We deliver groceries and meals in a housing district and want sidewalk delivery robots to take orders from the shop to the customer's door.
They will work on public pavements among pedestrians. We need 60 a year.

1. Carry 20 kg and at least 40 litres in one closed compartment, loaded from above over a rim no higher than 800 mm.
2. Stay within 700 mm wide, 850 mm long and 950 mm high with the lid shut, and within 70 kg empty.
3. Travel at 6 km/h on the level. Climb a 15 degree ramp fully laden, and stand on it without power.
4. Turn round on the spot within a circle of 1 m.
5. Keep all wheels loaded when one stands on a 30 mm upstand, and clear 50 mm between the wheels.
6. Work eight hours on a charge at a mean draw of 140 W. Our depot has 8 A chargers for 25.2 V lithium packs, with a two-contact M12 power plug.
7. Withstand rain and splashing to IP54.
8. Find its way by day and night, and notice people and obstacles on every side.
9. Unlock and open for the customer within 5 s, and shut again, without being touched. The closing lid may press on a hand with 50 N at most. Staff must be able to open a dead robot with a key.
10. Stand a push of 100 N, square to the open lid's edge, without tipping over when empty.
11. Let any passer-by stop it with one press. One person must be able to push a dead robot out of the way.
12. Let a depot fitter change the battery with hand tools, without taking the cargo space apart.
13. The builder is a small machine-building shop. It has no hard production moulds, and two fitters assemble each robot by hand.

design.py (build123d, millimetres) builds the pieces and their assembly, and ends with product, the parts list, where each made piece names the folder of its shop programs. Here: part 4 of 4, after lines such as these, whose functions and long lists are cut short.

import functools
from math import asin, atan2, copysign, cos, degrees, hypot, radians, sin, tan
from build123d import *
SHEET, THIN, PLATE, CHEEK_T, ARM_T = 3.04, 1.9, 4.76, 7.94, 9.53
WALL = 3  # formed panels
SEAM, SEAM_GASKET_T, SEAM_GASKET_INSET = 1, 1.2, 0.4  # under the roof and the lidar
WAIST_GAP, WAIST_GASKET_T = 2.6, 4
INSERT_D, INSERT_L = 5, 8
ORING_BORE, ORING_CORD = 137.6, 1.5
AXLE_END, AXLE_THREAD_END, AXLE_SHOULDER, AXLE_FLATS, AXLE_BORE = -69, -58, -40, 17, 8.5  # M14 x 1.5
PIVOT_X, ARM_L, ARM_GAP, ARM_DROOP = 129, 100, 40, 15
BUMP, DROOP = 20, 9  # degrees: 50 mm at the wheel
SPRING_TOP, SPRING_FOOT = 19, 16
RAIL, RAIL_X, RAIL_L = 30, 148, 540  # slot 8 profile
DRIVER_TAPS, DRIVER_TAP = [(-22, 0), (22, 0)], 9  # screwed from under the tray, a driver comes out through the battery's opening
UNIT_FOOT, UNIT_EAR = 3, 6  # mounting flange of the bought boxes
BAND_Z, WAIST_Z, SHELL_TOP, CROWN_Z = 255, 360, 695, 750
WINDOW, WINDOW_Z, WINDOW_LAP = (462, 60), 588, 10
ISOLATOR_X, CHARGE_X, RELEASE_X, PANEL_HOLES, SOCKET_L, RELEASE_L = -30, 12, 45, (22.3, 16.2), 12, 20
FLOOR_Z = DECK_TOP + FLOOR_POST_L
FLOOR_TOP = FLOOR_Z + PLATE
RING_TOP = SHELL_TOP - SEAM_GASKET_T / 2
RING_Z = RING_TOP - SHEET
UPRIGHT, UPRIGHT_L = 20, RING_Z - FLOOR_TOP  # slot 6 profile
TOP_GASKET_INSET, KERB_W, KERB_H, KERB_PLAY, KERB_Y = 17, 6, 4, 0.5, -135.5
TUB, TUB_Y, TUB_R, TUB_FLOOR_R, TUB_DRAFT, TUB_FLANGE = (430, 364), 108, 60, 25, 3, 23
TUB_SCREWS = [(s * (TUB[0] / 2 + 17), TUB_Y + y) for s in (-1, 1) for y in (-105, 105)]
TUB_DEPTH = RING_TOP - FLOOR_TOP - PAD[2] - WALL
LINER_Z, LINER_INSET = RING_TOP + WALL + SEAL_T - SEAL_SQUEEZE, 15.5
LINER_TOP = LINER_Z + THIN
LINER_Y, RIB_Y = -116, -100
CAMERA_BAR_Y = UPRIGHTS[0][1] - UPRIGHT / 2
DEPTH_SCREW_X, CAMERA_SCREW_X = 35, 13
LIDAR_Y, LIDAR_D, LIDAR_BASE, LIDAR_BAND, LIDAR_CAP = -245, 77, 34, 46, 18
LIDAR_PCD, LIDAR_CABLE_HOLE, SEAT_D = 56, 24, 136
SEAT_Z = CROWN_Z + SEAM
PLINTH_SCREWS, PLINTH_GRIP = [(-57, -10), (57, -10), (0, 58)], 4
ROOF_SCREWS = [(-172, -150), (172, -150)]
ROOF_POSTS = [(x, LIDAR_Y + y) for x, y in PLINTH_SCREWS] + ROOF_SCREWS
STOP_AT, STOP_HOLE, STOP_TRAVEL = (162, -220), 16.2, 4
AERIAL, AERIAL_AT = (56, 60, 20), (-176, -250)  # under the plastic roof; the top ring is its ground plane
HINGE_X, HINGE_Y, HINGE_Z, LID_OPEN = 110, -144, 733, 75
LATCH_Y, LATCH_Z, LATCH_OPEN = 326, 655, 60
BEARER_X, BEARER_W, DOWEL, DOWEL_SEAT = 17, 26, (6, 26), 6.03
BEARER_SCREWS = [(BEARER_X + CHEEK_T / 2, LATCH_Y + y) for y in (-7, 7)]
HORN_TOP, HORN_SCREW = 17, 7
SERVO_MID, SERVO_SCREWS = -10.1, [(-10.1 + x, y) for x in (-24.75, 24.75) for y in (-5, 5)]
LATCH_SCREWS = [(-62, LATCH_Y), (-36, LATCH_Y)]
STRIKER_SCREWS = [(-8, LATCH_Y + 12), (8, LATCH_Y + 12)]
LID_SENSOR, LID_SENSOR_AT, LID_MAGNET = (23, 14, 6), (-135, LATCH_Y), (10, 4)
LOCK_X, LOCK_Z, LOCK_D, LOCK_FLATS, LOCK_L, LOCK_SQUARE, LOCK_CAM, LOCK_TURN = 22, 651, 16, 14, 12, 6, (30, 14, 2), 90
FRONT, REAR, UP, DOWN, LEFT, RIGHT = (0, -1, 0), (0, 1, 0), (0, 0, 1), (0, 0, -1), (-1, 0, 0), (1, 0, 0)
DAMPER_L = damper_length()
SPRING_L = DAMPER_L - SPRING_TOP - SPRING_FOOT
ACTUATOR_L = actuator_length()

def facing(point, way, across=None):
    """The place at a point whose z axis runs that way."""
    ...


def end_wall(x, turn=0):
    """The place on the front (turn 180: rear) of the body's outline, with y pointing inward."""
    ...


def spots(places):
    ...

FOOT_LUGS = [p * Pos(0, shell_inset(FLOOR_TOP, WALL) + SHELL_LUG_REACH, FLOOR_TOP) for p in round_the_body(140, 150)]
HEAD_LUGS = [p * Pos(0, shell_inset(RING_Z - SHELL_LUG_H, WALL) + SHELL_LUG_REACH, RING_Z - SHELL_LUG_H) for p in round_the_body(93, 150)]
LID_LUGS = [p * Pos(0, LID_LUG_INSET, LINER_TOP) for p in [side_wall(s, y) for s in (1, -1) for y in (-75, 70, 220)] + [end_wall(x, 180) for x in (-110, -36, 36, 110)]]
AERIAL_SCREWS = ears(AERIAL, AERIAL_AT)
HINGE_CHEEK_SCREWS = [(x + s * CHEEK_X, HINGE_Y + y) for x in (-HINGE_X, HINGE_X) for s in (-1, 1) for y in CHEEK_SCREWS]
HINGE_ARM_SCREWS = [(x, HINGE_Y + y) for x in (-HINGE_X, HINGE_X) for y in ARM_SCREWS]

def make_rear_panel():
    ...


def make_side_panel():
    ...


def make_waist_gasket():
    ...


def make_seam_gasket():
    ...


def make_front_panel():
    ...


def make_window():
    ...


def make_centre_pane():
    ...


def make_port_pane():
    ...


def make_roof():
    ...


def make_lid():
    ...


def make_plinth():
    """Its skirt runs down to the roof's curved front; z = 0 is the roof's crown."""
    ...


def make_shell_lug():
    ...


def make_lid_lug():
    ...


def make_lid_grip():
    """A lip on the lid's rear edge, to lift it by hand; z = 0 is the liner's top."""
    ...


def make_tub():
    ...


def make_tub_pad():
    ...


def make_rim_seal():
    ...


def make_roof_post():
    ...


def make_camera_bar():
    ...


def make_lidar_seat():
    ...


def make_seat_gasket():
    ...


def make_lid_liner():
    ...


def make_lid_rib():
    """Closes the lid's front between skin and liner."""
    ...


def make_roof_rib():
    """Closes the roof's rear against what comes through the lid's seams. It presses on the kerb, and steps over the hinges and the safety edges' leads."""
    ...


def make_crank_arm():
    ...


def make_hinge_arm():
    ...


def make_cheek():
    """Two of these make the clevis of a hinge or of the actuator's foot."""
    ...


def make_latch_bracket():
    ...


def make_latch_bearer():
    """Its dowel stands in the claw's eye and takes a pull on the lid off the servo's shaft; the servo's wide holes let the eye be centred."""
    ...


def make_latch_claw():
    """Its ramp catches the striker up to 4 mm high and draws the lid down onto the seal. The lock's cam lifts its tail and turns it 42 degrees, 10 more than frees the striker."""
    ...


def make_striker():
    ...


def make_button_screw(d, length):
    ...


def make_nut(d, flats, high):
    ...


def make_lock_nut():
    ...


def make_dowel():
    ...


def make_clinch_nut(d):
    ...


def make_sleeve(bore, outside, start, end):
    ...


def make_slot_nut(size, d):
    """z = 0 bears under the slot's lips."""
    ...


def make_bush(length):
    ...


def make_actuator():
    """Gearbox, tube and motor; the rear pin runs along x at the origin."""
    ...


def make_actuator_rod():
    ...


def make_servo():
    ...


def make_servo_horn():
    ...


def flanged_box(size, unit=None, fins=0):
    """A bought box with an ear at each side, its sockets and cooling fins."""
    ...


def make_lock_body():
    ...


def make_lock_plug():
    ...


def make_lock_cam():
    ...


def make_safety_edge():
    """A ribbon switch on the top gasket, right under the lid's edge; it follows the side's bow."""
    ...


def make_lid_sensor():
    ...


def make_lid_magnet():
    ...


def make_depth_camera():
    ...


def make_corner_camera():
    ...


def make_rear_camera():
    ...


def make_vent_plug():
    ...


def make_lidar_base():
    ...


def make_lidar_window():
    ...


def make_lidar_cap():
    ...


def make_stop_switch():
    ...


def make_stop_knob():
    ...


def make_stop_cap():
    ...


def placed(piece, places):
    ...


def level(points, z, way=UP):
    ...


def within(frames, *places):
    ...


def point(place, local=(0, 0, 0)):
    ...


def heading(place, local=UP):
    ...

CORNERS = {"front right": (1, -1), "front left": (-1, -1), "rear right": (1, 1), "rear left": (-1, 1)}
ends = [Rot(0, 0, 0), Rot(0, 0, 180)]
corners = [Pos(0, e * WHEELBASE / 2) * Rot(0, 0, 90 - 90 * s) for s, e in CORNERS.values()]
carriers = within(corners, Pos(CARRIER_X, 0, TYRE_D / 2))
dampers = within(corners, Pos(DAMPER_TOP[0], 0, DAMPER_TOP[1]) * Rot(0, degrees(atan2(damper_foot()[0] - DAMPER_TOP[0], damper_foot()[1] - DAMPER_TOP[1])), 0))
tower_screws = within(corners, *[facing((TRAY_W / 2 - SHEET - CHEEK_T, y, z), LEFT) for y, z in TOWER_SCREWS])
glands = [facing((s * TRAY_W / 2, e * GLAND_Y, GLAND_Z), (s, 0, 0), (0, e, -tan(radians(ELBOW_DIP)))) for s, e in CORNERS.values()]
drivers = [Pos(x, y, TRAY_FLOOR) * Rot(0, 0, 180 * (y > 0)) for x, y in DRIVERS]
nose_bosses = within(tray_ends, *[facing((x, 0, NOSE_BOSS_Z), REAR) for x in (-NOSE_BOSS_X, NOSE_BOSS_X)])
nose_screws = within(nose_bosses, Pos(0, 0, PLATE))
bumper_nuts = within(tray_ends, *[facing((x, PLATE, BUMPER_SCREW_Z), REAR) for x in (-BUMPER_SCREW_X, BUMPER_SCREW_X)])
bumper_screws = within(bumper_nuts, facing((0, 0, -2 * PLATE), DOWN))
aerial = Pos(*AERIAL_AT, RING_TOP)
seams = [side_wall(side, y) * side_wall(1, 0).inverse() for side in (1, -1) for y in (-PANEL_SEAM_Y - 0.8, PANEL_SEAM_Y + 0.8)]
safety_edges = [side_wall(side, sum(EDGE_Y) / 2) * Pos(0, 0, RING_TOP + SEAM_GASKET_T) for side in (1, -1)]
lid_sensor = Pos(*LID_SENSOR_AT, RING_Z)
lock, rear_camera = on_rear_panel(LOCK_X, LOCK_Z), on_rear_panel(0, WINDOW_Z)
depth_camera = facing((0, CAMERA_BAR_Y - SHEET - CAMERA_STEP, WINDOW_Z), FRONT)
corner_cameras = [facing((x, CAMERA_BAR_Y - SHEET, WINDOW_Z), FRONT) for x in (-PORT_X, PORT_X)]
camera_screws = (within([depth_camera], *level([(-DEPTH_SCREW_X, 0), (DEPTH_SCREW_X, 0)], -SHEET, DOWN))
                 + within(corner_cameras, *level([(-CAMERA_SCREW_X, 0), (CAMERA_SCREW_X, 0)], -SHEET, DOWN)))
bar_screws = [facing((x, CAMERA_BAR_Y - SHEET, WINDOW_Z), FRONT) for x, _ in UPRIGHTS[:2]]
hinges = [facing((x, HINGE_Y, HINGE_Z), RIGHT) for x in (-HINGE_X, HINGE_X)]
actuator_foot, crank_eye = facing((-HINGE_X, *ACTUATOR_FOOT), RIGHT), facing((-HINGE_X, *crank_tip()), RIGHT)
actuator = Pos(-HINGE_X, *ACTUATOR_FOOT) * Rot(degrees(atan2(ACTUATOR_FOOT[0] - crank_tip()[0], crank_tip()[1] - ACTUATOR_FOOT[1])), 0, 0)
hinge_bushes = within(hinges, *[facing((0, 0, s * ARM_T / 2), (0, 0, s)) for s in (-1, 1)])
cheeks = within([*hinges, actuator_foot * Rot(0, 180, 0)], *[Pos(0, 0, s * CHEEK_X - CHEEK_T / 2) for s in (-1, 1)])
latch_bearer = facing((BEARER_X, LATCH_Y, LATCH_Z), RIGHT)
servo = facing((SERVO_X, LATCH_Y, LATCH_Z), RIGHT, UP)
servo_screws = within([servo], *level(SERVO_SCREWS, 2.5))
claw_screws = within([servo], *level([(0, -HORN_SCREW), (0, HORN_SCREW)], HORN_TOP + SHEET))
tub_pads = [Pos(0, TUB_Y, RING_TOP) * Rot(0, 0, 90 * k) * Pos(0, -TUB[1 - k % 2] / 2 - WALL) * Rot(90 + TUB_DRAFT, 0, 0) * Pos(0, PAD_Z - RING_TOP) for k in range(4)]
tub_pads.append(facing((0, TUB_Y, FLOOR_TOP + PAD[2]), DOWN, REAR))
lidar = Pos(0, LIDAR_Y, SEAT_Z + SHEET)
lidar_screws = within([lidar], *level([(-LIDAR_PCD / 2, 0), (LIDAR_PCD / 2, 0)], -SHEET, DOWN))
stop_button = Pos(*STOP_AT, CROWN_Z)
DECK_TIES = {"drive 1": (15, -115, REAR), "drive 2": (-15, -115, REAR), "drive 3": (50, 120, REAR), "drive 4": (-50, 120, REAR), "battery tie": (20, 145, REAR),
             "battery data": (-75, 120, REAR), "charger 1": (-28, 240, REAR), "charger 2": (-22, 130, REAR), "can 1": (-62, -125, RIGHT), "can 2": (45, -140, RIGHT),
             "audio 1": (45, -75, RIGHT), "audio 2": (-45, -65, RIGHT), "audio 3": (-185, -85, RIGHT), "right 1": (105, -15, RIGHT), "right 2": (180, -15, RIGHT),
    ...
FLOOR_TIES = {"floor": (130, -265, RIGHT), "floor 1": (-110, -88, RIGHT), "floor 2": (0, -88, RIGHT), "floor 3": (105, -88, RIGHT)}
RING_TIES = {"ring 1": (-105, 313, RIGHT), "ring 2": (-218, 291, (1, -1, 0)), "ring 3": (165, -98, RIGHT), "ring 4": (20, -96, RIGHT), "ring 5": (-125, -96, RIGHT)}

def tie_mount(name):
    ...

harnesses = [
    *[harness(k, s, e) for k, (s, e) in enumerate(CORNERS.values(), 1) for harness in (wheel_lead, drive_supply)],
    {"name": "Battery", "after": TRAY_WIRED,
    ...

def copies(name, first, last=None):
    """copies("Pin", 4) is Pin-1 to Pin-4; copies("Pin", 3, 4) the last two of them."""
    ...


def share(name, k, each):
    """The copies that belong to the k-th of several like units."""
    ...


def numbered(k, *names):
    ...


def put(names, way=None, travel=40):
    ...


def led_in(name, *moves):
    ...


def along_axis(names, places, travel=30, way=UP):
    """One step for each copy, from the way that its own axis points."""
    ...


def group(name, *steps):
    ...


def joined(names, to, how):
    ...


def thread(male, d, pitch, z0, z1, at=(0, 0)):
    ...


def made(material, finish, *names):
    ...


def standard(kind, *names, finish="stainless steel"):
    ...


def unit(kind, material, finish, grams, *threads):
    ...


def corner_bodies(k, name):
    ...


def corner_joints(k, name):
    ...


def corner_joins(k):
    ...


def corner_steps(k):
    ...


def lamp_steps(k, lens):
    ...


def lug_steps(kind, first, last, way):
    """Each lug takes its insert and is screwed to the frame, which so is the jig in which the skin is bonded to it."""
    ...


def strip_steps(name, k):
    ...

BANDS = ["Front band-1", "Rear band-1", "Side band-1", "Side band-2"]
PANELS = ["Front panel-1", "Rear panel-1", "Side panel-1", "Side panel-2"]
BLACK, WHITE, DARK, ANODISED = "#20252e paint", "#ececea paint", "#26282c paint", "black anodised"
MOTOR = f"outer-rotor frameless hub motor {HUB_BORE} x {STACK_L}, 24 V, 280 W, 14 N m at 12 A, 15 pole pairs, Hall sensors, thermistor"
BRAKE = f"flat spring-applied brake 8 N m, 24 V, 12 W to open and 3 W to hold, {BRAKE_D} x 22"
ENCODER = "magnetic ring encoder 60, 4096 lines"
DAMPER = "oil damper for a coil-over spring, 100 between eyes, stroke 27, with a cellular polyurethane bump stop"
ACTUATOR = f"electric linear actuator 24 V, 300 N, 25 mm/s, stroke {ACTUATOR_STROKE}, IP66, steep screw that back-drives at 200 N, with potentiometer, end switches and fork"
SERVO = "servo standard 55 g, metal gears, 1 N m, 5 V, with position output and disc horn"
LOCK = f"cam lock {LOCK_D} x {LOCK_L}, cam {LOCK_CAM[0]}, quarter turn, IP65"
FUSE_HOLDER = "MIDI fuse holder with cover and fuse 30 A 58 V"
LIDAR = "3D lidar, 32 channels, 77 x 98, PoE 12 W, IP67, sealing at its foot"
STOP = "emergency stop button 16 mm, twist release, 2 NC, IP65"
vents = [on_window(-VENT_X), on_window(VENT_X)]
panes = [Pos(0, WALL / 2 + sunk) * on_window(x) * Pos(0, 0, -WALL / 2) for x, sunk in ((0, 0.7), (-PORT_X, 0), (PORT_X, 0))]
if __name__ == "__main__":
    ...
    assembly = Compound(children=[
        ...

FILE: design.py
        aerial * flanged_box(AERIAL),  # Aerial-1
        *placed(make_button_screw(4, 8), level(AERIAL_SCREWS, RING_TOP + UNIT_FOOT)),  # Aerial screw
        *placed(make_safety_edge(), safety_edges),  # Safety edge
        lid_sensor * make_lid_sensor(),  # Lid sensor-1
        Pos(0, CAMERA_BAR_Y, WINDOW_Z) * make_camera_bar(),  # Camera bar-1
        *placed(make_slot_nut(UPRIGHT, 4), within(bar_screws, Pos(0, 0, -SHEET - 1.8))),  # Bar slot nut
        *placed(make_button_screw(4, 8), bar_screws),  # Bar screw
        depth_camera * make_depth_camera(),  # Depth camera-1
        *placed(make_corner_camera(), corner_cameras),  # Corner camera
        *placed(make_button_screw(3, 8), camera_screws),  # Camera screw
        Pos() * make_front_panel(),  # Front panel-1
        ends[1] * make_rear_panel(),  # Rear panel-1
        lock * make_lock_body(),  # Lock body-1
        lock * make_lock_plug(),  # Lock plug-1
        lock * make_lock_cam(),  # Lock cam-1
        lock * facing((0, 0, -LOCK_L - LOCK_CAM[2]), DOWN) * make_button_screw(4, 6),  # Cam screw-1
        lock * Pos(0, 0, -WALL - 3.05) * make_nut(LOCK_D, 19, 3),  # Lock nut-1
        rear_camera * make_rear_camera(),  # Rear camera-1
        rear_camera * Pos(0, 0, -WALL - 5.1) * make_nut(22, 27, 5),  # Rear camera nut-1
        *placed(make_side_panel(), ends),  # Side panel
        Pos(0, 0, WAIST_Z + (SEAM - WAIST_GAP - WAIST_GASKET_T) / 2) * make_waist_gasket(),  # Waist gasket-1
        *placed(make_seam_gasket(), seams),  # Seam gasket
        Pos() * make_window(),  # Window-1
        panes[0] * make_centre_pane(),  # Centre pane-1
        *placed(make_port_pane(), panes[1:]),  # Port pane
        *placed(make_vent_plug(), vents),  # Vent plug
        *placed(make_shell_lug(), FOOT_LUGS + HEAD_LUGS),  # Shell lug
        *placed(make_button_screw(4, 12), level(spots(FOOT_LUGS), FLOOR_Z, DOWN)),  # Foot screw
        *placed(make_sleeve(4, INSERT_D, -INSERT_L, 0), level(spots(FOOT_LUGS), FLOOR_TOP, DOWN) + level(spots(HEAD_LUGS), RING_Z)),  # Shell insert
        *placed(make_button_screw(4, 10), level(spots(HEAD_LUGS), RING_TOP)),  # Head screw
        Pos(0, TUB_Y, RING_TOP) * make_tub(),  # Tub-1
        *placed(make_tub_pad(), tub_pads),  # Tub pad
        Pos(0, TUB_Y, RING_TOP + WALL) * make_rim_seal(),  # Rim seal-1
        *placed(make_button_screw(4, 8), level(TUB_SCREWS, RING_TOP + WALL)),  # Tub screw
        *placed(make_cheek(), cheeks),  # Cheek
        *placed(make_button_screw(4, 12), level(HINGE_CHEEK_SCREWS[4:], RING_Z, DOWN)),  # Cheek screw
        actuator * make_actuator(),  # Actuator-1
        actuator * make_actuator_rod(),  # Actuator rod-1
        hinges[0] * Pos(0, 0, -ARM_T / 2) * make_crank_arm(),  # Crank arm-1
        hinges[1] * Pos(0, 0, -ARM_T / 2) * make_hinge_arm(),  # Hinge arm-1
        *placed(make_bush(5.5), hinge_bushes),  # Hinge bush
        *placed(make_button_screw(5, 10), level(HINGE_ARM_SCREWS, LINER_Z, DOWN)),  # Hinge screw
        Pos(0, 0, LINER_Z) * make_lid_liner(),  # Lid liner-1
        Pos() * make_lid(),  # Lid-1

        facing((0, RIB_Y, LINER_TOP), FRONT) * make_lid_rib(),  # Lid rib-1
        end_wall(0, 180) * Pos(0, 0, LINER_TOP) * make_lid_grip(),  # Lid grip-1
        Pos(*LID_SENSOR_AT, LINER_Z - LID_MAGNET[1]) * make_lid_magnet(),  # Lid magnet-1
        *placed(make_lid_lug(), LID_LUGS),  # Lid lug
        *placed(make_sleeve(4, INSERT_D, -INSERT_L, 0), level(spots(LID_LUGS), LINER_TOP, DOWN)),  # Lid insert
        *placed(make_button_screw(4, 10), level(spots(LID_LUGS), LINER_Z, DOWN)),  # Liner screw
        Pos() * make_striker(),  # Striker-1
        *placed(make_clinch_nut(4), level(STRIKER_SCREWS, LINER_TOP)),  # Striker nut
        *placed(make_button_screw(4, 6), level(STRIKER_SCREWS, LINER_Z - THIN, DOWN)),  # Striker screw
        Pos(0, LATCH_Y) * make_latch_bracket(),  # Latch bracket-1
        *placed(make_clinch_nut(4), level(LATCH_SCREWS, RING_Z - SHEET, DOWN)),  # Latch nut
        *placed(make_button_screw(4, 8), level(LATCH_SCREWS, RING_TOP)),  # Latch screw
        servo * make_servo(),  # Latch servo-1
        servo * make_servo_horn(),  # Servo horn-1
        *placed(make_button_screw(3, 10), servo_screws),  # Servo screw
        *placed(make_lock_nut(), within([servo], *level(SERVO_SCREWS, -SHEET, DOWN))),  # Servo nut
        facing((-SHEET / 2, LATCH_Y, LATCH_Z), RIGHT) * make_latch_claw(),  # Latch claw-1
        *placed(make_button_screw(3, 6), claw_screws),  # Claw screw
        latch_bearer * make_latch_bearer(),  # Latch bearer-1
        latch_bearer * Pos(0, 0, CHEEK_T - DOWEL[1]) * make_dowel(),  # Latch dowel-1
        *placed(make_button_screw(4, 12), level(BEARER_SCREWS, RING_TOP)),  # Bearer screw
        *placed(make_roof_post(), level(ROOF_POSTS, RING_TOP)),  # Roof post
        *placed(make_button_screw(5, 12), level(ROOF_POSTS, RING_Z, DOWN)),  # Roof post screw
        Pos() * make_roof(),  # Roof-1
        facing((0, KERB_Y + WALL / 2, SHELL_TOP + SEAM / 2), FRONT) * make_roof_rib(),  # Roof rib-1
        *placed(make_button_screw(5, 12), level(ROOF_SCREWS, CROWN_Z)),  # Roof screw
        Pos(0, LIDAR_Y, SEAT_Z - SEAM_GASKET_T) * make_seat_gasket(),  # Seat gasket-1
        Pos(0, LIDAR_Y, SEAT_Z) * make_lidar_seat(),  # Lidar seat-1
        Pos(0, LIDAR_Y, CROWN_Z) * make_plinth(),  # Plinth-1
        *placed(make_button_screw(5, 20), level(ROOF_POSTS[:3], SEAT_Z + SHEET + PLINTH_GRIP)),  # Plinth screw
        lidar * make_lidar_base(),  # Lidar base-1
        lidar * make_lidar_window(),  # Lidar window-1
        lidar * make_lidar_cap(),  # Lidar cap-1
        *placed(make_button_screw(4, 10), lidar_screws),  # Lidar screw
        stop_button * make_stop_switch(),  # Stop switch-1
        stop_button * make_stop_knob(),  # Stop knob-1
        stop_button * make_stop_cap(),  # Stop cap-1
        stop_button * Pos(0, 0, -WALL - 3) * make_nut(16, 19, 3),  # Stop nut-1
    ])

    four = list(enumerate(CORNERS, 1))
    mounts = {plate: [tie_mount(name) for name in ties] for plate, ties in (("Deck-1", DECK_TIES), ("Cargo floor-1", FLOOR_TIES), ("Top ring-1", RING_TIES))}
    product = {
        "name": "Sidewalk delivery robot",
        "yearly": 60,
        "pieces": {
            **made("aluminium 5052-H32", DARK, "Tray", "Bulkhead", "Doubler", "Hatch", "Belly plate", "Battery strap", "Deck", "Camera bar", "Lid liner"),
            **made("aluminium 5052-H32", "aluminium", "Lidar seat", "Latch bracket"),
            **made("aluminium 6061-T6", ANODISED, "Tower", "Upper arm", "Lower arm", "Carrier", "Hub", "Hub cover", "Cheek", "Yoke", "Latch bearer"),
            **made("aluminium 7075-T6", ANODISED, "Crank arm", "Hinge arm"),
            **made("aluminium 6061-T6", DARK, "Top ring"),
            **made("aluminium 6061-T6", "aluminium", "Cargo floor", "Floor post", "Roof post"),
            **made("aluminium 6063-T6", ANODISED, "Rail", "Upright", "Strut"),
            **made("stainless steel 303", "stainless steel", "Axle"),
            **made("stainless steel 420", "blackened steel", "Pivot pin", "Clevis pin"),  # from quenched and tempered bar
            **made("stainless steel 304", "stainless steel", "Latch claw", "Striker"),
            **made("spring steel", DARK, "Spring"),
            **made("mild steel S235", DARK, "Bumper bar"),
            **made("ABS", WHITE, "Front panel", "Rear panel", "Side panel"),
            **made("ABS", BLACK, "Front band", "Rear band", "Side band", "Roof", "Lid", "Lid grip", "Lamp bezel", "Service cup"),
            **made("ABS", DARK, "Nose cover"),
            **made("ABS", "light grey plastic", "Tub"),
            **made("ABS", "black plastic", "Nose boss", "Band lug", "Shell lug", "Lid lug", "Lid rib", "Roof rib"),
            **made("resin", BLACK, "Plinth"),
            **made("PC", "#55585e plastic", "Window"),
            **made("acrylic", "#3a3a3c plastic", "Centre pane", "Port pane"),  # tinted, and the cameras see through them
            **made("acrylic", "white plastic", "Lamp lens"),
            "Tail lens": {"folder": "lamp_lens", "material": "acrylic", "finish": "red plastic"},
            **made("acetal (POM)", "black plastic", "Cable duct"),
            **made("rubber EPDM", "black rubber", "Top gasket", "Seat gasket"),
            **made("foam", "black foam", "Hatch gasket", "Belly gasket", "Waist gasket"),  # closed-cell EPDM, 40 kPa at its squeeze
            **made("foam", "dark grey foam", "Battery pad", "Tub pad", "Rim seal", "Latch seal", "Deck seal", "Rain kerb"),  # closed-cell EPDM, firm in the pads
            **made("FR4", "green", "Power board", "Control board", "Lamp board"),
            # every machine screw has a locking and sealing patch to DIN 267-28, and the axle nuts take thread locker
            **standard("ISO7380 M3x6", "Claw screw"),
            **standard("ISO7380 M3x8", "Board screw", "Camera screw"),
            **standard("ISO7380 M3x10", "Servo screw"),
            **standard("ISO7380 M4x6", "Striker screw", "Cam screw"),
            **standard("ISO7380 M4x8", "Bar screw", "Latch screw", "Aerial screw", "Unit screw", "Tub screw"),
            **standard("ISO7380 M4x10", "Driver screw", "Band screw", "Head screw", "Liner screw", "Lidar screw"),
            **standard("ISO7380 M4x12", "Cheek screw", "Bearer screw", "Nose screw", "Hatch screw", "Belly screw", "Foot screw"),
            **standard("ISO7380 M4x12", "Hub screw", finish="black zinc steel"),
            **standard("ISO7380 M4x20", "Yoke screw"),
            **standard("ISO7380 M5x8", "Strap screw"),
            **standard("ISO7380 M5x10", "Hinge screw"),
            **standard("ISO7380 M5x12", "Post screw", "Upright screw", "Roof post screw"),
            **standard("ISO7380 M5x12", "Bumper screw", "Roof screw", finish="black zinc steel"),
            **standard("ISO7380 M5x20", "Strut screw"),
            **standard("ISO7380 M5x20", "Plinth screw", finish="black zinc steel"),
            **standard("ISO7380 M6x10", "Rail screw", "Deck screw"),
            **standard("ISO7380 M6x20", "Tower screw"),
            **standard("TAPPING 2.9x9.5", "Lamp screw"),
            **standard("ISO10511 M3", "Servo nut"),
            **standard(f"ISO2338 {DOWEL[0]}x{DOWEL[1]}", "Latch dowel"),
            **standard("ISO4035 M14x1.5", "Axle nut", finish="black zinc steel"),  # tightened to 20 N m and no more: the axle is hollow
            **standard("CLINCH M4", "Tray nut", "Deck nut", "Ring nut", "Striker nut", "Latch nut"),
            **standard("CLINCH M5", "Strap nut", "Bumper nut"),
            **standard("STANDOFF M3x12", "Standoff"),
            **standard("INSERT M4x8", "Nose insert", "Band insert", "Shell insert", "Lid insert", finish="brass"),
            **standard(f"MAGNET {LID_MAGNET[0]}x{LID_MAGNET[1]}", "Lid magnet", finish="nickel"),  # N35, its south pole toward the sensor
            **standard("DIN6799 6", "Pivot clip", "Clevis clip"),
            **standard("BEARING 6905", "Inner bearing inner ring", "Inner bearing outer ring"),
            **standard("BEARING 6903", "Outer bearing inner ring", "Outer bearing outer ring"),
            **standard(f"ORING {ORING_BORE}x{ORING_CORD}", "Cover O-ring", finish="black rubber"),
            "Key": unit("parallel key DIN 6885 A 6 x 6 x 22", "steel", "steel", 6),
            "Shaft seal": unit("rotary shaft seal 25 x 35 x 7, type A, nbr", "rubber", "black rubber", 7),
            "Arm bush": unit("flanged plain bush 8 x 10 x 10, flange 15, plastic", "filled pa6 with solid lubricant", "dark grey plastic", 0.55),
            "Hinge bush": unit("flanged plain bush 8 x 10 x 5.5, flange 15, plastic", "filled pa6 with solid lubricant", "dark grey plastic", 0.4),
            "Lower slot nut": unit("slot nut M6 for slot 8", "steel", "zinc steel", 8, thread(False, 6, 1, 1.2, -4.5)),
            "Upper slot nut": unit("slot nut M6 for slot 8", "steel", "zinc steel", 8, thread(False, 6, 1, 1.2, -4.5)),
            "Bar slot nut": unit("slot nut M4 for slot 6", "steel", "zinc steel", 3, thread(False, 4, 0.7, 1.2, -3)),
            "Gland": unit("elbow cable gland M16 x 1.5 for a 7 mm cable, nylon, IP68", "pa6", "black plastic", 11, thread(True, 16, 1.5, 0, -8)),
            "Gasket spacer": unit("spacer sleeve 4.3 x 8 x 2", "aluminium", "aluminium", 0.2),
            "Seam gasket": unit("EPDM H-section joining strip 16 wide for 3 mm panels, 334 long", "rubber", "#ececea plastic", 11),
            "Band gasket": unit("EPDM H-section joining strip 16 wide for 3 mm panels, 112 long", "rubber", "black rubber", 4),
            "Drain valve": unit("rubber duckbill drain for an 8 mm hole", "rubber", "black rubber", 0.4),
            "Gland nut": unit("gland locknut M16 x 1.5", "pa6", "black plastic", 1.3, thread(False, 16, 1.5, 0, 4)),
            "Grommet": unit("rubber grommet for a 40 mm hole, 40 x 31, 3 mm panel", "rubber", "black rubber", 7),
            "Lead bush": unit(f"barbed rubber strain relief bush for an {AXLE_BORE} mm hole", "rubber", "black rubber", 0.35),
            "Tie mount": unit("adhesive cable tie mount 19 x 19", "pa6", "black plastic", 0.9),
            "Vent plug": unit("membrane vent plug for an 8 mm hole", "pa6", "grey plastic", 0.5),
            "Tyre": unit("solid ribbed tyre 210 x 50", "rubber", "black rubber", 690),
            "Stator": unit(MOTOR, "steel and copper", "copper", 1750),
            "Magnet ring": unit(MOTOR, "steel", "steel", 690),
            "Brake": unit(BRAKE, "steel", "zinc steel", 640),
            "Brake lining": unit(BRAKE, "friction lining", "brown plastic", 8),
            "Encoder reader": unit(ENCODER, "plastic", "black plastic", 4),
            "Encoder ring": unit(ENCODER, "steel", "blackened steel", 16),
            "Damper body": unit(DAMPER, "aluminium", ANODISED, 55),
            "Damper rod": unit(DAMPER, "stainless steel", "chrome", 45),
            "Bump stop": unit(DAMPER, "foam", "black foam", 1),
            "Spring seat": unit("slotted spring retainer 30 for an 8 mm damper rod", "aluminium", ANODISED, 6),
            "Battery": unit("lithium-ion battery pack 25.2 V 50 Ah, with BMS protection, 40 A fuse, thermistor and CAN", "aluminium", "blue plastic", 6300),
            "Standby battery": unit("standby battery 24 V 0.8 Ah NiMH, with trickle charger, thermistor and 3 A fuse", "plastic", "black plastic", 290),
            "Braking resistor": unit("aluminium-housed braking resistor 2.7 ohm 150 W, with thermal cut-out", "aluminium", "aluminium", 170),
            "Motor driver": unit("brushless servo driver 24 V, 15 A, 30 A peak, CAN, brake output with economiser, input for a forced brake release", "aluminium", ANODISED, 190,
                                 *[thread(False, 4, 0.7, 0, DRIVER_TAP, at) for at in DRIVER_TAPS]),
            "Computer": unit("fanless embedded computer 9 to 36 V, 45 W, with two PoE ports, CAN and inertial unit", "aluminium", "aluminium", 1100),
            "Router": unit("LTE router with built-in cellular aerials and RTK satellite receiver with SMA socket, PoE 6 W", "plastic", "dark grey plastic", 220),
            "Aerial": unit("active multi-band GNSS patch aerial with its coax lead", "plastic", "black plastic", 110),
            "Main fuse": unit(FUSE_HOLDER, "pa6", "black plastic", 45),
            "Fuse cover": unit(FUSE_HOLDER, "pa6", "black plastic", 4),
            "Speaker": unit("boxed waterproof speaker 8 ohm 3 W, with face gasket", "plastic", "black plastic", 70),
            "Isolator": unit("battery isolator switch 48 V 100 A, IP67", "pa6", "red plastic", 90, thread(True, 22, 1.5, 0, 12)),
            "Isolator nut": unit("panel nut M22 x 1.5", "pa6", "black plastic", 2, thread(False, 22, 1.5, 0, 5)),
            "Charge socket": unit("M12 power panel socket, 2 female contacts, 12 A, IP67", "brass", "nickel", 22, thread(True, 16, 1.5, 0, -12), thread(False, 12, 1, SOCKET_L, 4)),
            "Charge socket nut": unit("panel nut M16 x 1.5", "brass", "nickel", 3, thread(False, 16, 1.5, 0, 2.8)),
            "Socket cap": unit("screw cap for an M12 socket", "pa6", "black plastic", 2, thread(True, 12, 1, 0, -6)),
            "Release switch": unit("key switch 16 mm, 1 NO and 1 NC, 3 A, IP65", "brass", "nickel", 22, thread(True, 16, 1, -0.5, -10)),
            "Release nut": unit("panel nut M16 x 1", "brass", "nickel", 3, thread(False, 16, 1, 0, 3)),
            "Lock body": unit(LOCK, "zinc", "chrome", 11, thread(True, LOCK_D, 1, -0.5, 1 - LOCK_L)),
            "Lock plug": unit(LOCK, "zinc", "chrome", 9, thread(False, 4, 0.7, 0.2 - LOCK_L - LOCK_CAM[2], 5 - LOCK_L)),
            "Lock cam": unit(f"flat cam {LOCK_CAM[0]} for a cam lock", "steel", "zinc steel", 7),
            "Lock nut": unit("panel nut M16 x 1", "brass", "nickel", 3, thread(False, LOCK_D, 1, 0, 3)),
            "Safety edge": unit("self-adhesive pinch sensor strip 9 x 2.5 x 320, closes at 5 N, 8k2 end resistor, IP67", "rubber", "black rubber", 11),
            "Lid sensor": unit("flat Hall proximity sensor 5 V, switches at 15 mT within 15%, open collector, IP67", "plastic", "black plastic", 4),
            "Rear camera": unit("wide-angle panel camera M22, USB, IP67, with its lead", "aluminium", "#3a3a3c plastic", 30, thread(True, 22, 1.5, 0, -12)),
            "Rear camera nut": unit("panel nut M22 x 1.5", "pa6", "black plastic", 2, thread(False, 22, 1.5, 0, 5)),
            "Range sensor": unit("ultrasonic range sensor 5 V, 3V3 logic, two transducers, IP67", "ABS", "#1b1e24 plastic", 22),
            "Depth camera": unit("stereo depth camera, USB 3", "aluminium", "#3a3a3c plastic", 120, *[thread(False, 3, 0.5, 0, 7, (s * DEPTH_SCREW_X, 0)) for s in (-1, 1)]),
            "Corner camera": unit("wide-angle camera, USB 3", "aluminium", "#3a3a3c plastic", 60, *[thread(False, 3, 0.5, 0, 7, (s * CAMERA_SCREW_X, 0)) for s in (-1, 1)]),
            "Actuator": unit(ACTUATOR, "aluminium and zinc", "aluminium", 780),
            "Actuator rod": unit(ACTUATOR, "stainless steel", "chrome", 260),
            "Latch servo": unit(SERVO, "plastic", "black plastic", 50),
            "Servo horn": unit(SERVO, "aluminium", "aluminium", 5, *[thread(False, 3, 0.5, HORN_TOP, HORN_TOP - 3.5, (0, s * HORN_SCREW)) for s in (-1, 1)]),
            "Lidar base": unit(LIDAR, "aluminium", "aluminium", 260, *[thread(False, 4, 0.7, 0, 9, (s * LIDAR_PCD / 2, 0)) for s in (-1, 1)]),
            "Lidar window": unit(LIDAR, "PC", "#14507a plastic", 230),
            "Lidar cap": unit(LIDAR, "aluminium", "aluminium", 60),
            "Stop switch": unit(STOP, "pa6", "black plastic", 10, thread(True, 16, 1, -0.5, -10)),
            "Stop knob": unit(STOP, "pa6", "#a0202c plastic", 5),
            "Stop cap": unit(STOP, "pa6", "white plastic", 4),
            "Stop nut": unit("panel nut M16 x 1", "brass", "nickel", 3, thread(False, 16, 1, 0, 3)),
        },
        "bodies": {
            "body": ["Tray-1"],
            **{body: names for k, name in four for body, names in corner_bodies(k, name).items()},
            "lid": [*numbered(1, "Lid", "Lid liner", "Lid rib", "Lid grip", "Lid magnet", "Striker", "Crank arm", "Hinge arm"), *copies("Lid lug", 10), *copies("Lid insert", 10), *copies("Liner screw", 10),
                    *copies("Hinge bush", 4), *copies("Hinge screw", 6), *copies("Striker nut", 2), *copies("Striker screw", 2)],
            "actuator": ["Actuator-1"],
            "actuator rod": ["Actuator rod-1", "Clevis pin-12", "Clevis clip-12"],
            "claw": ["Servo horn-1", "Latch claw-1", *copies("Claw screw", 2)],
            "stop knob": ["Stop knob-1", "Stop cap-1"],
            "lock plug": numbered(1, "Lock plug", "Lock cam", "Cam screw"),
        },
        "joins": [
            *joined(copies("Bulkhead", 2), "Tray-1", "weld"),  # TIG all round, watertight
            *joined(copies("Doubler", 4), "Tray-1", "weld"),  # TIG, down both ends
            *joined(copies("Tray nut", 18), "Tray-1", "press"),
            *joined(copies("Strap nut", 4), "Belly plate-1", "press"),
            *joined(copies("Deck nut", 12) + copies("Standoff", 10), "Deck-1", "press"),
            *joined(copies("Ring nut", 6), "Top ring-1", "press"),
            *joined(copies("Striker nut", 2), "Lid liner-1", "press"),
            *joined(copies("Latch nut", 2), "Latch bracket-1", "press"),
            *[join for k in (1, 2) for join in joined(share("Bumper nut", k, 2), f"Bulkhead-{k}", "press") + joined(share("Nose boss", k, 2), f"Nose cover-{k}", "glue")],
            *[[*numbered(k, "Nose insert", "Nose boss"), "press"] for k in range(1, 5)],  # all inserts are knurled and set with heat
            *[join for k, _ in four for join in corner_joins(k)],
            *[[*numbered(k, "Pivot clip", "Pivot pin"), "snap"] for k in range(1, 17)],
            *[[*numbered(k, "Clevis clip", "Clevis pin"), "snap"] for k in range(1, 13)],
            *joined(copies("Grommet", 2), "Hatch-1", "snap"),
            *joined(copies("Grommet", 5, 8), "Top ring-1", "snap"),
            *joined(copies("Grommet", 3, 4) + copies("Drain valve", 4), "Deck-1", "snap"),
            *[[f"Cable duct-{k}", f"Grommet-{n}", "press"] for k in (1, 2) for n in (k, k + 2)],
            *[join for k, band in enumerate(BANDS, 1) for join in joined(share("Band lug", k, 2), band, "glue")],
            *joined(copies("Lamp bezel", 2) + copies("Range sensor", 2), "Front band-1", "glue"),
            *joined(copies("Lamp bezel", 3, 4) + copies("Range sensor", 3, 4) + ["Service cup-1"], "Rear band-1", "glue"),
            *[[lens, f"Lamp bezel-{k}", "glue"] for k, lens in enumerate(copies("Lamp lens", 2) + copies("Tail lens", 2), 1)],
            *[join for k, panel in enumerate(PANELS, 1) for join in joined(share("Shell lug", k, 2) + share("Shell lug", k + 4, 2), panel, "glue")],
            *[[*numbered(k, "Shell insert", "Shell lug"), "press"] for k in range(1, 17)],
            *[[*numbered(k, "Band insert", "Band lug"), "press"] for k in range(1, 9)],
            *[[f"Range sensor-{k + 4}", f"Side band-{k}", "glue"] for k in (1, 2)],
            *joined(copies("Safety edge", 2), "Top gasket-1", "glue"),
            ["Lid magnet-1", "Lid liner-1", "glue"],
            *joined(["Hatch gasket-1", *copies("Gasket spacer", 8)], "Hatch-1", "glue"),
            ["Waist gasket-1", "Front band-1", "glue"],  # on the other bands it only lies, so that they come off singly
            ["Deck seal-1", "Deck-1", "glue"],
            *joined(["Top gasket-1", "Rain kerb-1", "Latch seal-1", "Lid sensor-1"], "Top ring-1", "glue"),
            ["Seat gasket-1", "Lidar seat-1", "glue"],
            ["Roof rib-1", "Roof-1", "glue"],
            *[join for k in (1, 2) for join in joined(share("Seam gasket", k, 2), f"Side panel-{k}", "glue") + joined(share("Band gasket", k, 2), f"Side band-{k}", "glue")],
            ["Window-1", "Front panel-1", "glue"],
            *joined(["Centre pane-1", *copies("Port pane", 2), *copies("Vent plug", 2)], "Window-1", "glue"),
            *joined(copies("Tub pad", 5) + ["Rim seal-1"], "Tub-1", "glue"),
            *joined(["Battery pad-1", "Belly gasket-1", *copies("Gasket spacer", 9, 18)], "Belly plate-1", "glue"),
            *[join for plate, names in mounts.items() for join in joined(names, plate, "glue")],
            *joined(copies("Lid lug", 10) + ["Lid rib-1", "Lid grip-1"], "Lid-1", "glue"),
            *[[*numbered(k, "Lid insert", "Lid lug"), "press"] for k in range(1, 11)],
            *joined(copies("Hinge bush", 2), "Crank arm-1", "press"),
            *joined(copies("Hinge bush", 3, 4), "Hinge arm-1", "press"),
            ["Latch dowel-1", "Latch bearer-1", "glue"],
        ],
        "joints": [
            *[joint for k, name in four for joint in corner_joints(k, name)],
            {"name": "latch", "type": "hinge", "on": "body", "moves": "claw", "at": [0, LATCH_Y, LATCH_Z], "axis": RIGHT, "range": [0, LATCH_OPEN]},
            {"name": "lid", "type": "hinge", "on": "body", "moves": "lid", "at": [0, HINGE_Y, HINGE_Z], "axis": RIGHT, "range": [0, LID_OPEN], "after": {"latch": LATCH_OPEN}},
            {"name": "actuator foot", "type": "hinge", "on": "body", "moves": "actuator", "at": point(actuator), "axis": RIGHT},
            {"name": "actuator", "type": "slide", "on": "actuator", "moves": "actuator rod", "at": point(actuator, (0, 0, ACTUATOR_L / 2)), "axis": heading(actuator)},
            {"name": "stop button", "type": "slide", "on": "body", "moves": "stop knob", "at": point(stop_button), "axis": DOWN, "range": [0, STOP_TRAVEL],
             "holds_by": ["Stop switch-1", "Stop knob-1"]},
            # the key's cam pushes the claw open ahead of it, and turns the dead servo back
            {"name": "key", "type": "hinge", "on": "body", "moves": "lock plug", "at": point(lock), "axis": heading(lock), "range": [0, LOCK_TURN],
             "after": {"latch": LATCH_OPEN}, "holds_by": ["Lock body-1", "Lock plug-1"]},
        ],
        "loops": [
            *[{"between": [f"{name} lower arm", f"{name} carrier"], "at": point(carriers[k - 1], (0, 0, -ARM_GAP / 2)), "axis": REAR} for k, name in four],
            *[{"between": [f"{name} damper rod", f"{name} upper arm"], "at": point(dampers[k - 1], (0, 0, DAMPER_L)), "axis": REAR} for k, name in four],
            {"between": ["actuator rod", "lid"], "at": point(crank_eye), "axis": RIGHT},
        ],
        "stops": [{"joint": f"{name} suspension", "at": end, "between": numbered(k, "Damper rod", "Damper body")} for k, name in four for end in (-DROOP, BUMP)],
        "springs": [{"copy": f"Spring-{k}", "from": [f"{name} damper", point(dampers[k - 1], (0, 0, SPRING_TOP))],
                     "to": [f"{name} damper rod", point(dampers[k - 1], (0, 0, SPRING_TOP + SPRING_L))]} for k, name in four],
        "bends": [numbered(k, "Bump stop", "Damper body") for k, _ in four],
        "rolls": {"along": FRONT, "wheels": [[f"{name} wheel", f"Tyre-{k}"] for k, name in four]},
        "drives": [
            # laden, each wheel gives 6 N m on a slope of 15 degrees, where its brake holds 8, and 10 to 13 N m in a turn on the spot on dry paving
            *[{"joint": f"{name} wheel", "by": numbered(k, "Stator", "Magnet ring"), "rated": 14, "peak": 30, "speed": 1150, "brake": True} for k, name in four],
            # Opening, 300 N gives 25 N m with the lid shut and 11 with it open. Closing, the bridge allows 0.5 A, 70 N: with the lid's weight 12 N m,
            # or 35 N where the safety edges end; a touch on one stops it by wire, and the controller backs it off. It shuts until the lid sensor answers,
            # 2 to 3 mm short of home, and the claw draws it down from there.
            # Without power the screw's friction holds the lid, whose weight asks 75 N of it, and 50 N at the grip lifts it.
            {"joint": "lid", "by": ["Actuator-1", "Actuator rod-1"], "rated": 11, "peak": 11, "speed": 19},
            {"joint": "latch", "by": ["Latch servo-1", "Servo horn-1"], "rated": 0.3, "peak": 1, "speed": 300},
        ],
        "tools": [{"on": "Tub-1", "at": [0, TUB_Y, RING_TOP - TUB_DEPTH], "payload_kg": 20}],
        "carries": [{"on": ["Tub-1"], "newtons": 200}],
        # Supply rails
        #   VBAT      battery, fused inside, through the 30 A main fuse and the isolator, on silicone wire good for 38 A: 25.2 V, 29 A; charged at 8 A through a 10 A fuse
        #   VDRIVE    VBAT through two stop relays in series, precharged through 10 ohm; above 30.5 V a chopper puts 345 W into the braking resistor
        #   DRIVE1-4  VDRIVE through a 15 A fuse each; each driver is set to draw 6 A at most; the phases take 12 A, and 28 A for two seconds
        #   VLID      VDRIVE through a 3 A fuse: 1.5 A for the lid's bridge, and for the servo's own 5 V converter
        #   COMPUTER  VBAT through a 5 A fuse: 2.6 A; the computer gives PoE to lidar and router, and USB 5 V to the cameras
        #   +24V      VBAT through a 3 A fuse: 0.7 A for the relay coils, the control board and the standby battery's charger
        #   +12V, +5V converters on the control board: 0.6 A for the lamps, 0.3 A for the controller and its sensors
        #   RELEASE   standby battery through the key switch: 24 V, 2 A, 20 minutes; it opens the brakes with the battery flat, off or out
        # Loads and inputs
        #   hub motor, Hall sensors, thermistor, encoder and brake of each wheel: its Motor driver, by its Wheel lead; the driver by its Drive supply, with CAN and RELEASE
        #   lid actuator and its potentiometer: bridge U4 and J4 of the control board, by Lid actuator; latch servo, its position and the lid sensor: J5, by Latch servo
        #   safety edges: J8 of the control board; satellite aerial: the router; both by Edges and aerial
        #   lamps and range sensors: J2, J3 and J9 of the control board, by Front band, Rear band, and Sides and speaker
        #   cameras, lidar, router and speaker: the computer, by the harnesses of their names
        #   stop button: each contact feeds one relay's coil, by Stop button; without VDRIVE wheels, lid and latch are dead and the brakes close
        #   release switch: J11 of the power board, by Brake release; turned, it also breaks the stop circuit
        # Mean draw on the move: computer rail 66 W, rolling 44, brakes held 12, lamps 7, logic and drivers 11; 90% of 1260 Wh last 8.1 h at these 140 W
        # There is no fan: the drivers shed their heat into the tray, the computer and the braking resistor into the deck
        "harnesses": harnesses,
        "order": [
            put("Tray-1"), *along_axis(copies("Doubler", 4), corners, 30, LEFT), *along_axis(copies("Bulkhead", 2), ends, 30, FRONT),
            put(copies("Tray nut", 8), DOWN, 100), put(copies("Tray nut", 9, 18), UP, 100),
            *along_axis(copies("Bumper nut", 4), bumper_nuts),
            *along_axis(copies("Tower", 4), corners, 70, RIGHT), *along_axis(copies("Tower screw", 16), tower_screws),
            *along_axis(copies("Gland", 4), glands, 70), *along_axis(copies("Gland nut", 4), glands, 30, DOWN),
            *[step for k, _ in four for step in corner_steps(k)],
            *along_axis(copies("Bumper bar", 2), ends, 30, FRONT), *along_axis(copies("Bumper screw", 4), bumper_screws),
            *[step for k, place in enumerate(nose_bosses, 1) for step in (
                group(f"boss {k}", put(f"Nose boss-{k}"), put(f"Nose insert-{k}", heading(place))), put(f"@boss {k}", heading(place, DOWN)))],
            *[led_in(screw, heading(place, (0, 0, 45)), (0, 0, 60)) for screw, place in zip(copies("Nose screw", 4), nose_screws)],
            *along_axis(copies("Nose cover", 2), ends, 50, FRONT),
            *[led_in(driver, heading(place, (0, 20, 0)), (0, 0, 100)) for driver, place in zip(copies("Motor driver", 4), drivers)], put(copies("Driver screw", 8), DOWN),
            group("battery", put("Belly plate-1"), put(copies("Strap nut", 4), DOWN), put(["Battery pad-1", "Belly gasket-1"], UP), put(copies("Gasket spacer", 9, 18), UP),
                  put("Battery-1", UP), put(copies("Battery strap", 2), UP, 100), put(copies("Strap screw", 4), UP, 100)),
            put("@battery", DOWN, 100), put(copies("Belly screw", 10), DOWN),
            *[step for k in (1, 2) for step in (
                group(f"rail {k}", put(f"Rail-{k}"), *[put(nut, REAR, RAIL_L) for nut in share("Lower slot nut", k, 3) + share("Upper slot nut", k, 4)]), put(f"@rail {k}", UP))],
            put(copies("Rail screw", 6), DOWN, 20),
            group("hatch", put("Hatch-1"), put("Hatch gasket-1", DOWN), put(copies("Gasket spacer", 8), DOWN)),
            put("@hatch", UP), put(copies("Hatch screw", 8), UP), put(copies("Grommet", 2), UP),
            group("deck", put("Deck-1"), put(copies("Deck nut", 12) + copies("Standoff", 10), DOWN),
                  put(copies("Floor post", 7) + copies("Grommet", 3, 4) + copies("Drain valve", 4) + mounts["Deck-1"], UP), *lug_steps("Band", 1, 8, UP),
                  put([*copies("Post screw", 7), *copies("Band screw", 8), "Deck seal-1"], DOWN)),
            put("@deck", UP), put(copies("Deck screw", 8), UP), put(copies("Cable duct", 2), UP, 50),
            put(numbered(1, "Power board", "Control board", "Computer", "Router", "Main fuse", "Speaker", "Braking resistor", "Standby battery"), UP, 100),
            put(copies("Board screw", 10) + copies("Unit screw", 12), UP, 100),
            *[step for k, way in enumerate((RIGHT, LEFT), 1) for step in (
                group(f"side band {k}", put(f"Side band-{k}"), put(f"Range sensor-{k + 4}", -Vector(way)), *strip_steps("Band gasket", k)), put(f"@side band {k}", way, 150))],
            group("front band", put("Front band-1"), *lamp_steps(1, "Lamp lens-1"), *lamp_steps(2, "Lamp lens-2")),
            group("rear band", put("Rear band-1"), *lamp_steps(3, "Tail lens-1"), *lamp_steps(4, "Tail lens-2"), put("Service cup-1", FRONT),
                  put(["Charge socket-1", "Release switch-1"], REAR, 70), put(["Charge socket nut-1", "Release nut-1"], FRONT), put("Isolator-1", FRONT),
                  put(["Isolator nut-1", "Socket cap-1"], REAR, 60)),
            put("@front band", FRONT, 150), put("@rear band", REAR, 150), put(["Fuse cover-1", "Waist gasket-1"], UP),
            group("frame", put("Cargo floor-1"), put([*copies("Upright", 4), "Yoke-1", *mounts["Cargo floor-1"]], UP), *lug_steps("Shell", 1, 8, UP),
                  put(copies("Strut", 2) + copies("Cheek", 5, 6), UP),
                  put(copies("Upright screw", 4) + copies("Strut screw", 2) + copies("Yoke screw", 4) + copies("Foot screw", 8), DOWN), put(copies("Bar slot nut", 2), UP, 120)),
            put("@frame", UP), put(copies("Post screw", 8, 14), UP),
            group("cameras", put("Camera bar-1"), put(["Depth camera-1", *copies("Corner camera", 2)], FRONT), put(copies("Camera screw", 6), REAR)),
            put("@cameras", FRONT), put(copies("Bar screw", 2), FRONT, 80),
            put(["Actuator-1", "Actuator rod-1"], UP), put("Clevis pin-11", RIGHT), put("Clevis clip-11", FRONT),
            group("latch", put("Latch bracket-1"), put(copies("Latch nut", 2), DOWN, 90), put(["Latch servo-1", "Servo horn-1"], RIGHT), put(copies("Servo screw", 4), RIGHT),
                  put(copies("Servo nut", 4), LEFT), put("Latch claw-1", RIGHT), put(copies("Claw screw", 2), RIGHT)),
            group("bearer", put("Latch bearer-1"), put("Latch dowel-1", LEFT)),
            group("ring", put("Top ring-1"), put([*copies("Ring nut", 6), "Yoke-2", "Lid sensor-1", *mounts["Top ring-1"]], DOWN), *lug_steps("Shell", 9, 16, DOWN),
                  put(copies("Roof post", 5) + copies("Cheek", 4) + copies("Grommet", 5, 8) + ["Aerial-1"], UP), put(copies("Aerial screw", 2) + copies("Head screw", 8), UP),
                  put(copies("Roof post screw", 5) + copies("Cheek screw", 4) + copies("Yoke screw", 5, 8), DOWN),
                  put("@latch", DOWN), put("@bearer", RIGHT), put(copies("Latch screw", 2) + copies("Bearer screw", 2), UP)),
            put("@ring", UP, 100), put(copies("Upright screw", 5, 8) + copies("Strut screw", 3, 4), UP),
            *[step for k, way in enumerate((RIGHT, LEFT), 1) for step in (
                group(f"side panel {k}", put(f"Side panel-{k}"), *strip_steps("Seam gasket", k)), put(f"@side panel {k}", way, 150))],
            group("front panel", put("Front panel-1"), put("Window-1", REAR, 150), put(["Centre pane-1", *copies("Port pane", 2)], FRONT), *along_axis(copies("Vent plug", 2), vents)),
            group("rear panel", put("Rear panel-1"), put("Rear camera-1", heading(rear_camera)), put("Rear camera nut-1", heading(rear_camera, DOWN)),
                  put(["Lock body-1", "Lock plug-1"], heading(lock)), put("Lock nut-1", heading(lock, DOWN)), put("Lock cam-1", heading(lock, DOWN)),
                  put("Cam screw-1", heading(lock, DOWN))),
            put("@front panel", FRONT, 150), put("@rear panel", REAR, 150),
            put("Top gasket-1", UP, 80), put("Rain kerb-1", UP, 80), put(["Latch seal-1", *copies("Safety edge", 2)], UP),
            group("tub", put("Tub-1"), *along_axis(copies("Tub pad", 5), tub_pads), put("Rim seal-1", UP)),
            put("@tub", UP, 360), put(copies("Tub screw", 4), UP),
            group("lid skin", put("Lid-1"), put("Lid rib-1", DOWN, 60), put("Lid grip-1", REAR)),
            group("lid", put("Lid liner-1"), put([*copies("Striker nut", 2), "Crank arm-1", "Hinge arm-1"], UP), *along_axis(copies("Hinge bush", 4), hinge_bushes),
                  put(["Striker-1", "Lid magnet-1"], DOWN), *lug_steps("Lid", 1, 10, UP),
                  put(copies("Hinge screw", 6) + copies("Striker screw", 2) + copies("Liner screw", 10), DOWN), put("@lid skin", UP, 60)),
            led_in("@lid", (0, 13, 1.2), (0, 0, 100)), put(["Clevis pin-9", "Clevis pin-10", "Clevis pin-12"], RIGHT, 36),
            put(["Clevis clip-9", "Clevis clip-10", "Clevis clip-12"], FRONT, 15),
            group("roof", put("Roof-1"), put(numbered(1, "Stop switch", "Stop knob", "Stop cap"), UP), put(["Stop nut-1", "Roof rib-1"], DOWN, 60)),
            put("@roof", UP, 80), put(copies("Roof screw", 2), UP),
            group("lidar", put("Lidar seat-1"), put(numbered(1, "Lidar base", "Lidar window", "Lidar cap"), UP), put([*copies("Lidar screw", 2), "Seat gasket-1"], DOWN)),
            put("@lidar", UP), put("Plinth-1", UP, 130), put(copies("Plinth screw", 3), UP, 110),
        ],
        "show": [
            {"light": True, "seconds": 0.3},
            {"move": {"roll": 500}, "seconds": 1},
            *[{"move": {"roll": roll, f"{axle} right suspension": rise, f"{axle} left suspension": rise}, "seconds": 0.35}
              for roll, axle, rise in ((725, "front", BUMP), (950, "front", 0), (1225, "rear", BUMP), (1450, "rear", 0))],
            {"move": {"latch": LATCH_OPEN}, "seconds": 0.3},
            {"move": {"lid": LID_OPEN}, "seconds": 4},
        ],
        "spec": {"grams": 60000, "volts": 25.2, "watts": 140, "run_hours": 8, "ip": 54,
                 "loads": [{"joint": "lid", "newtons": 100}]},
    }
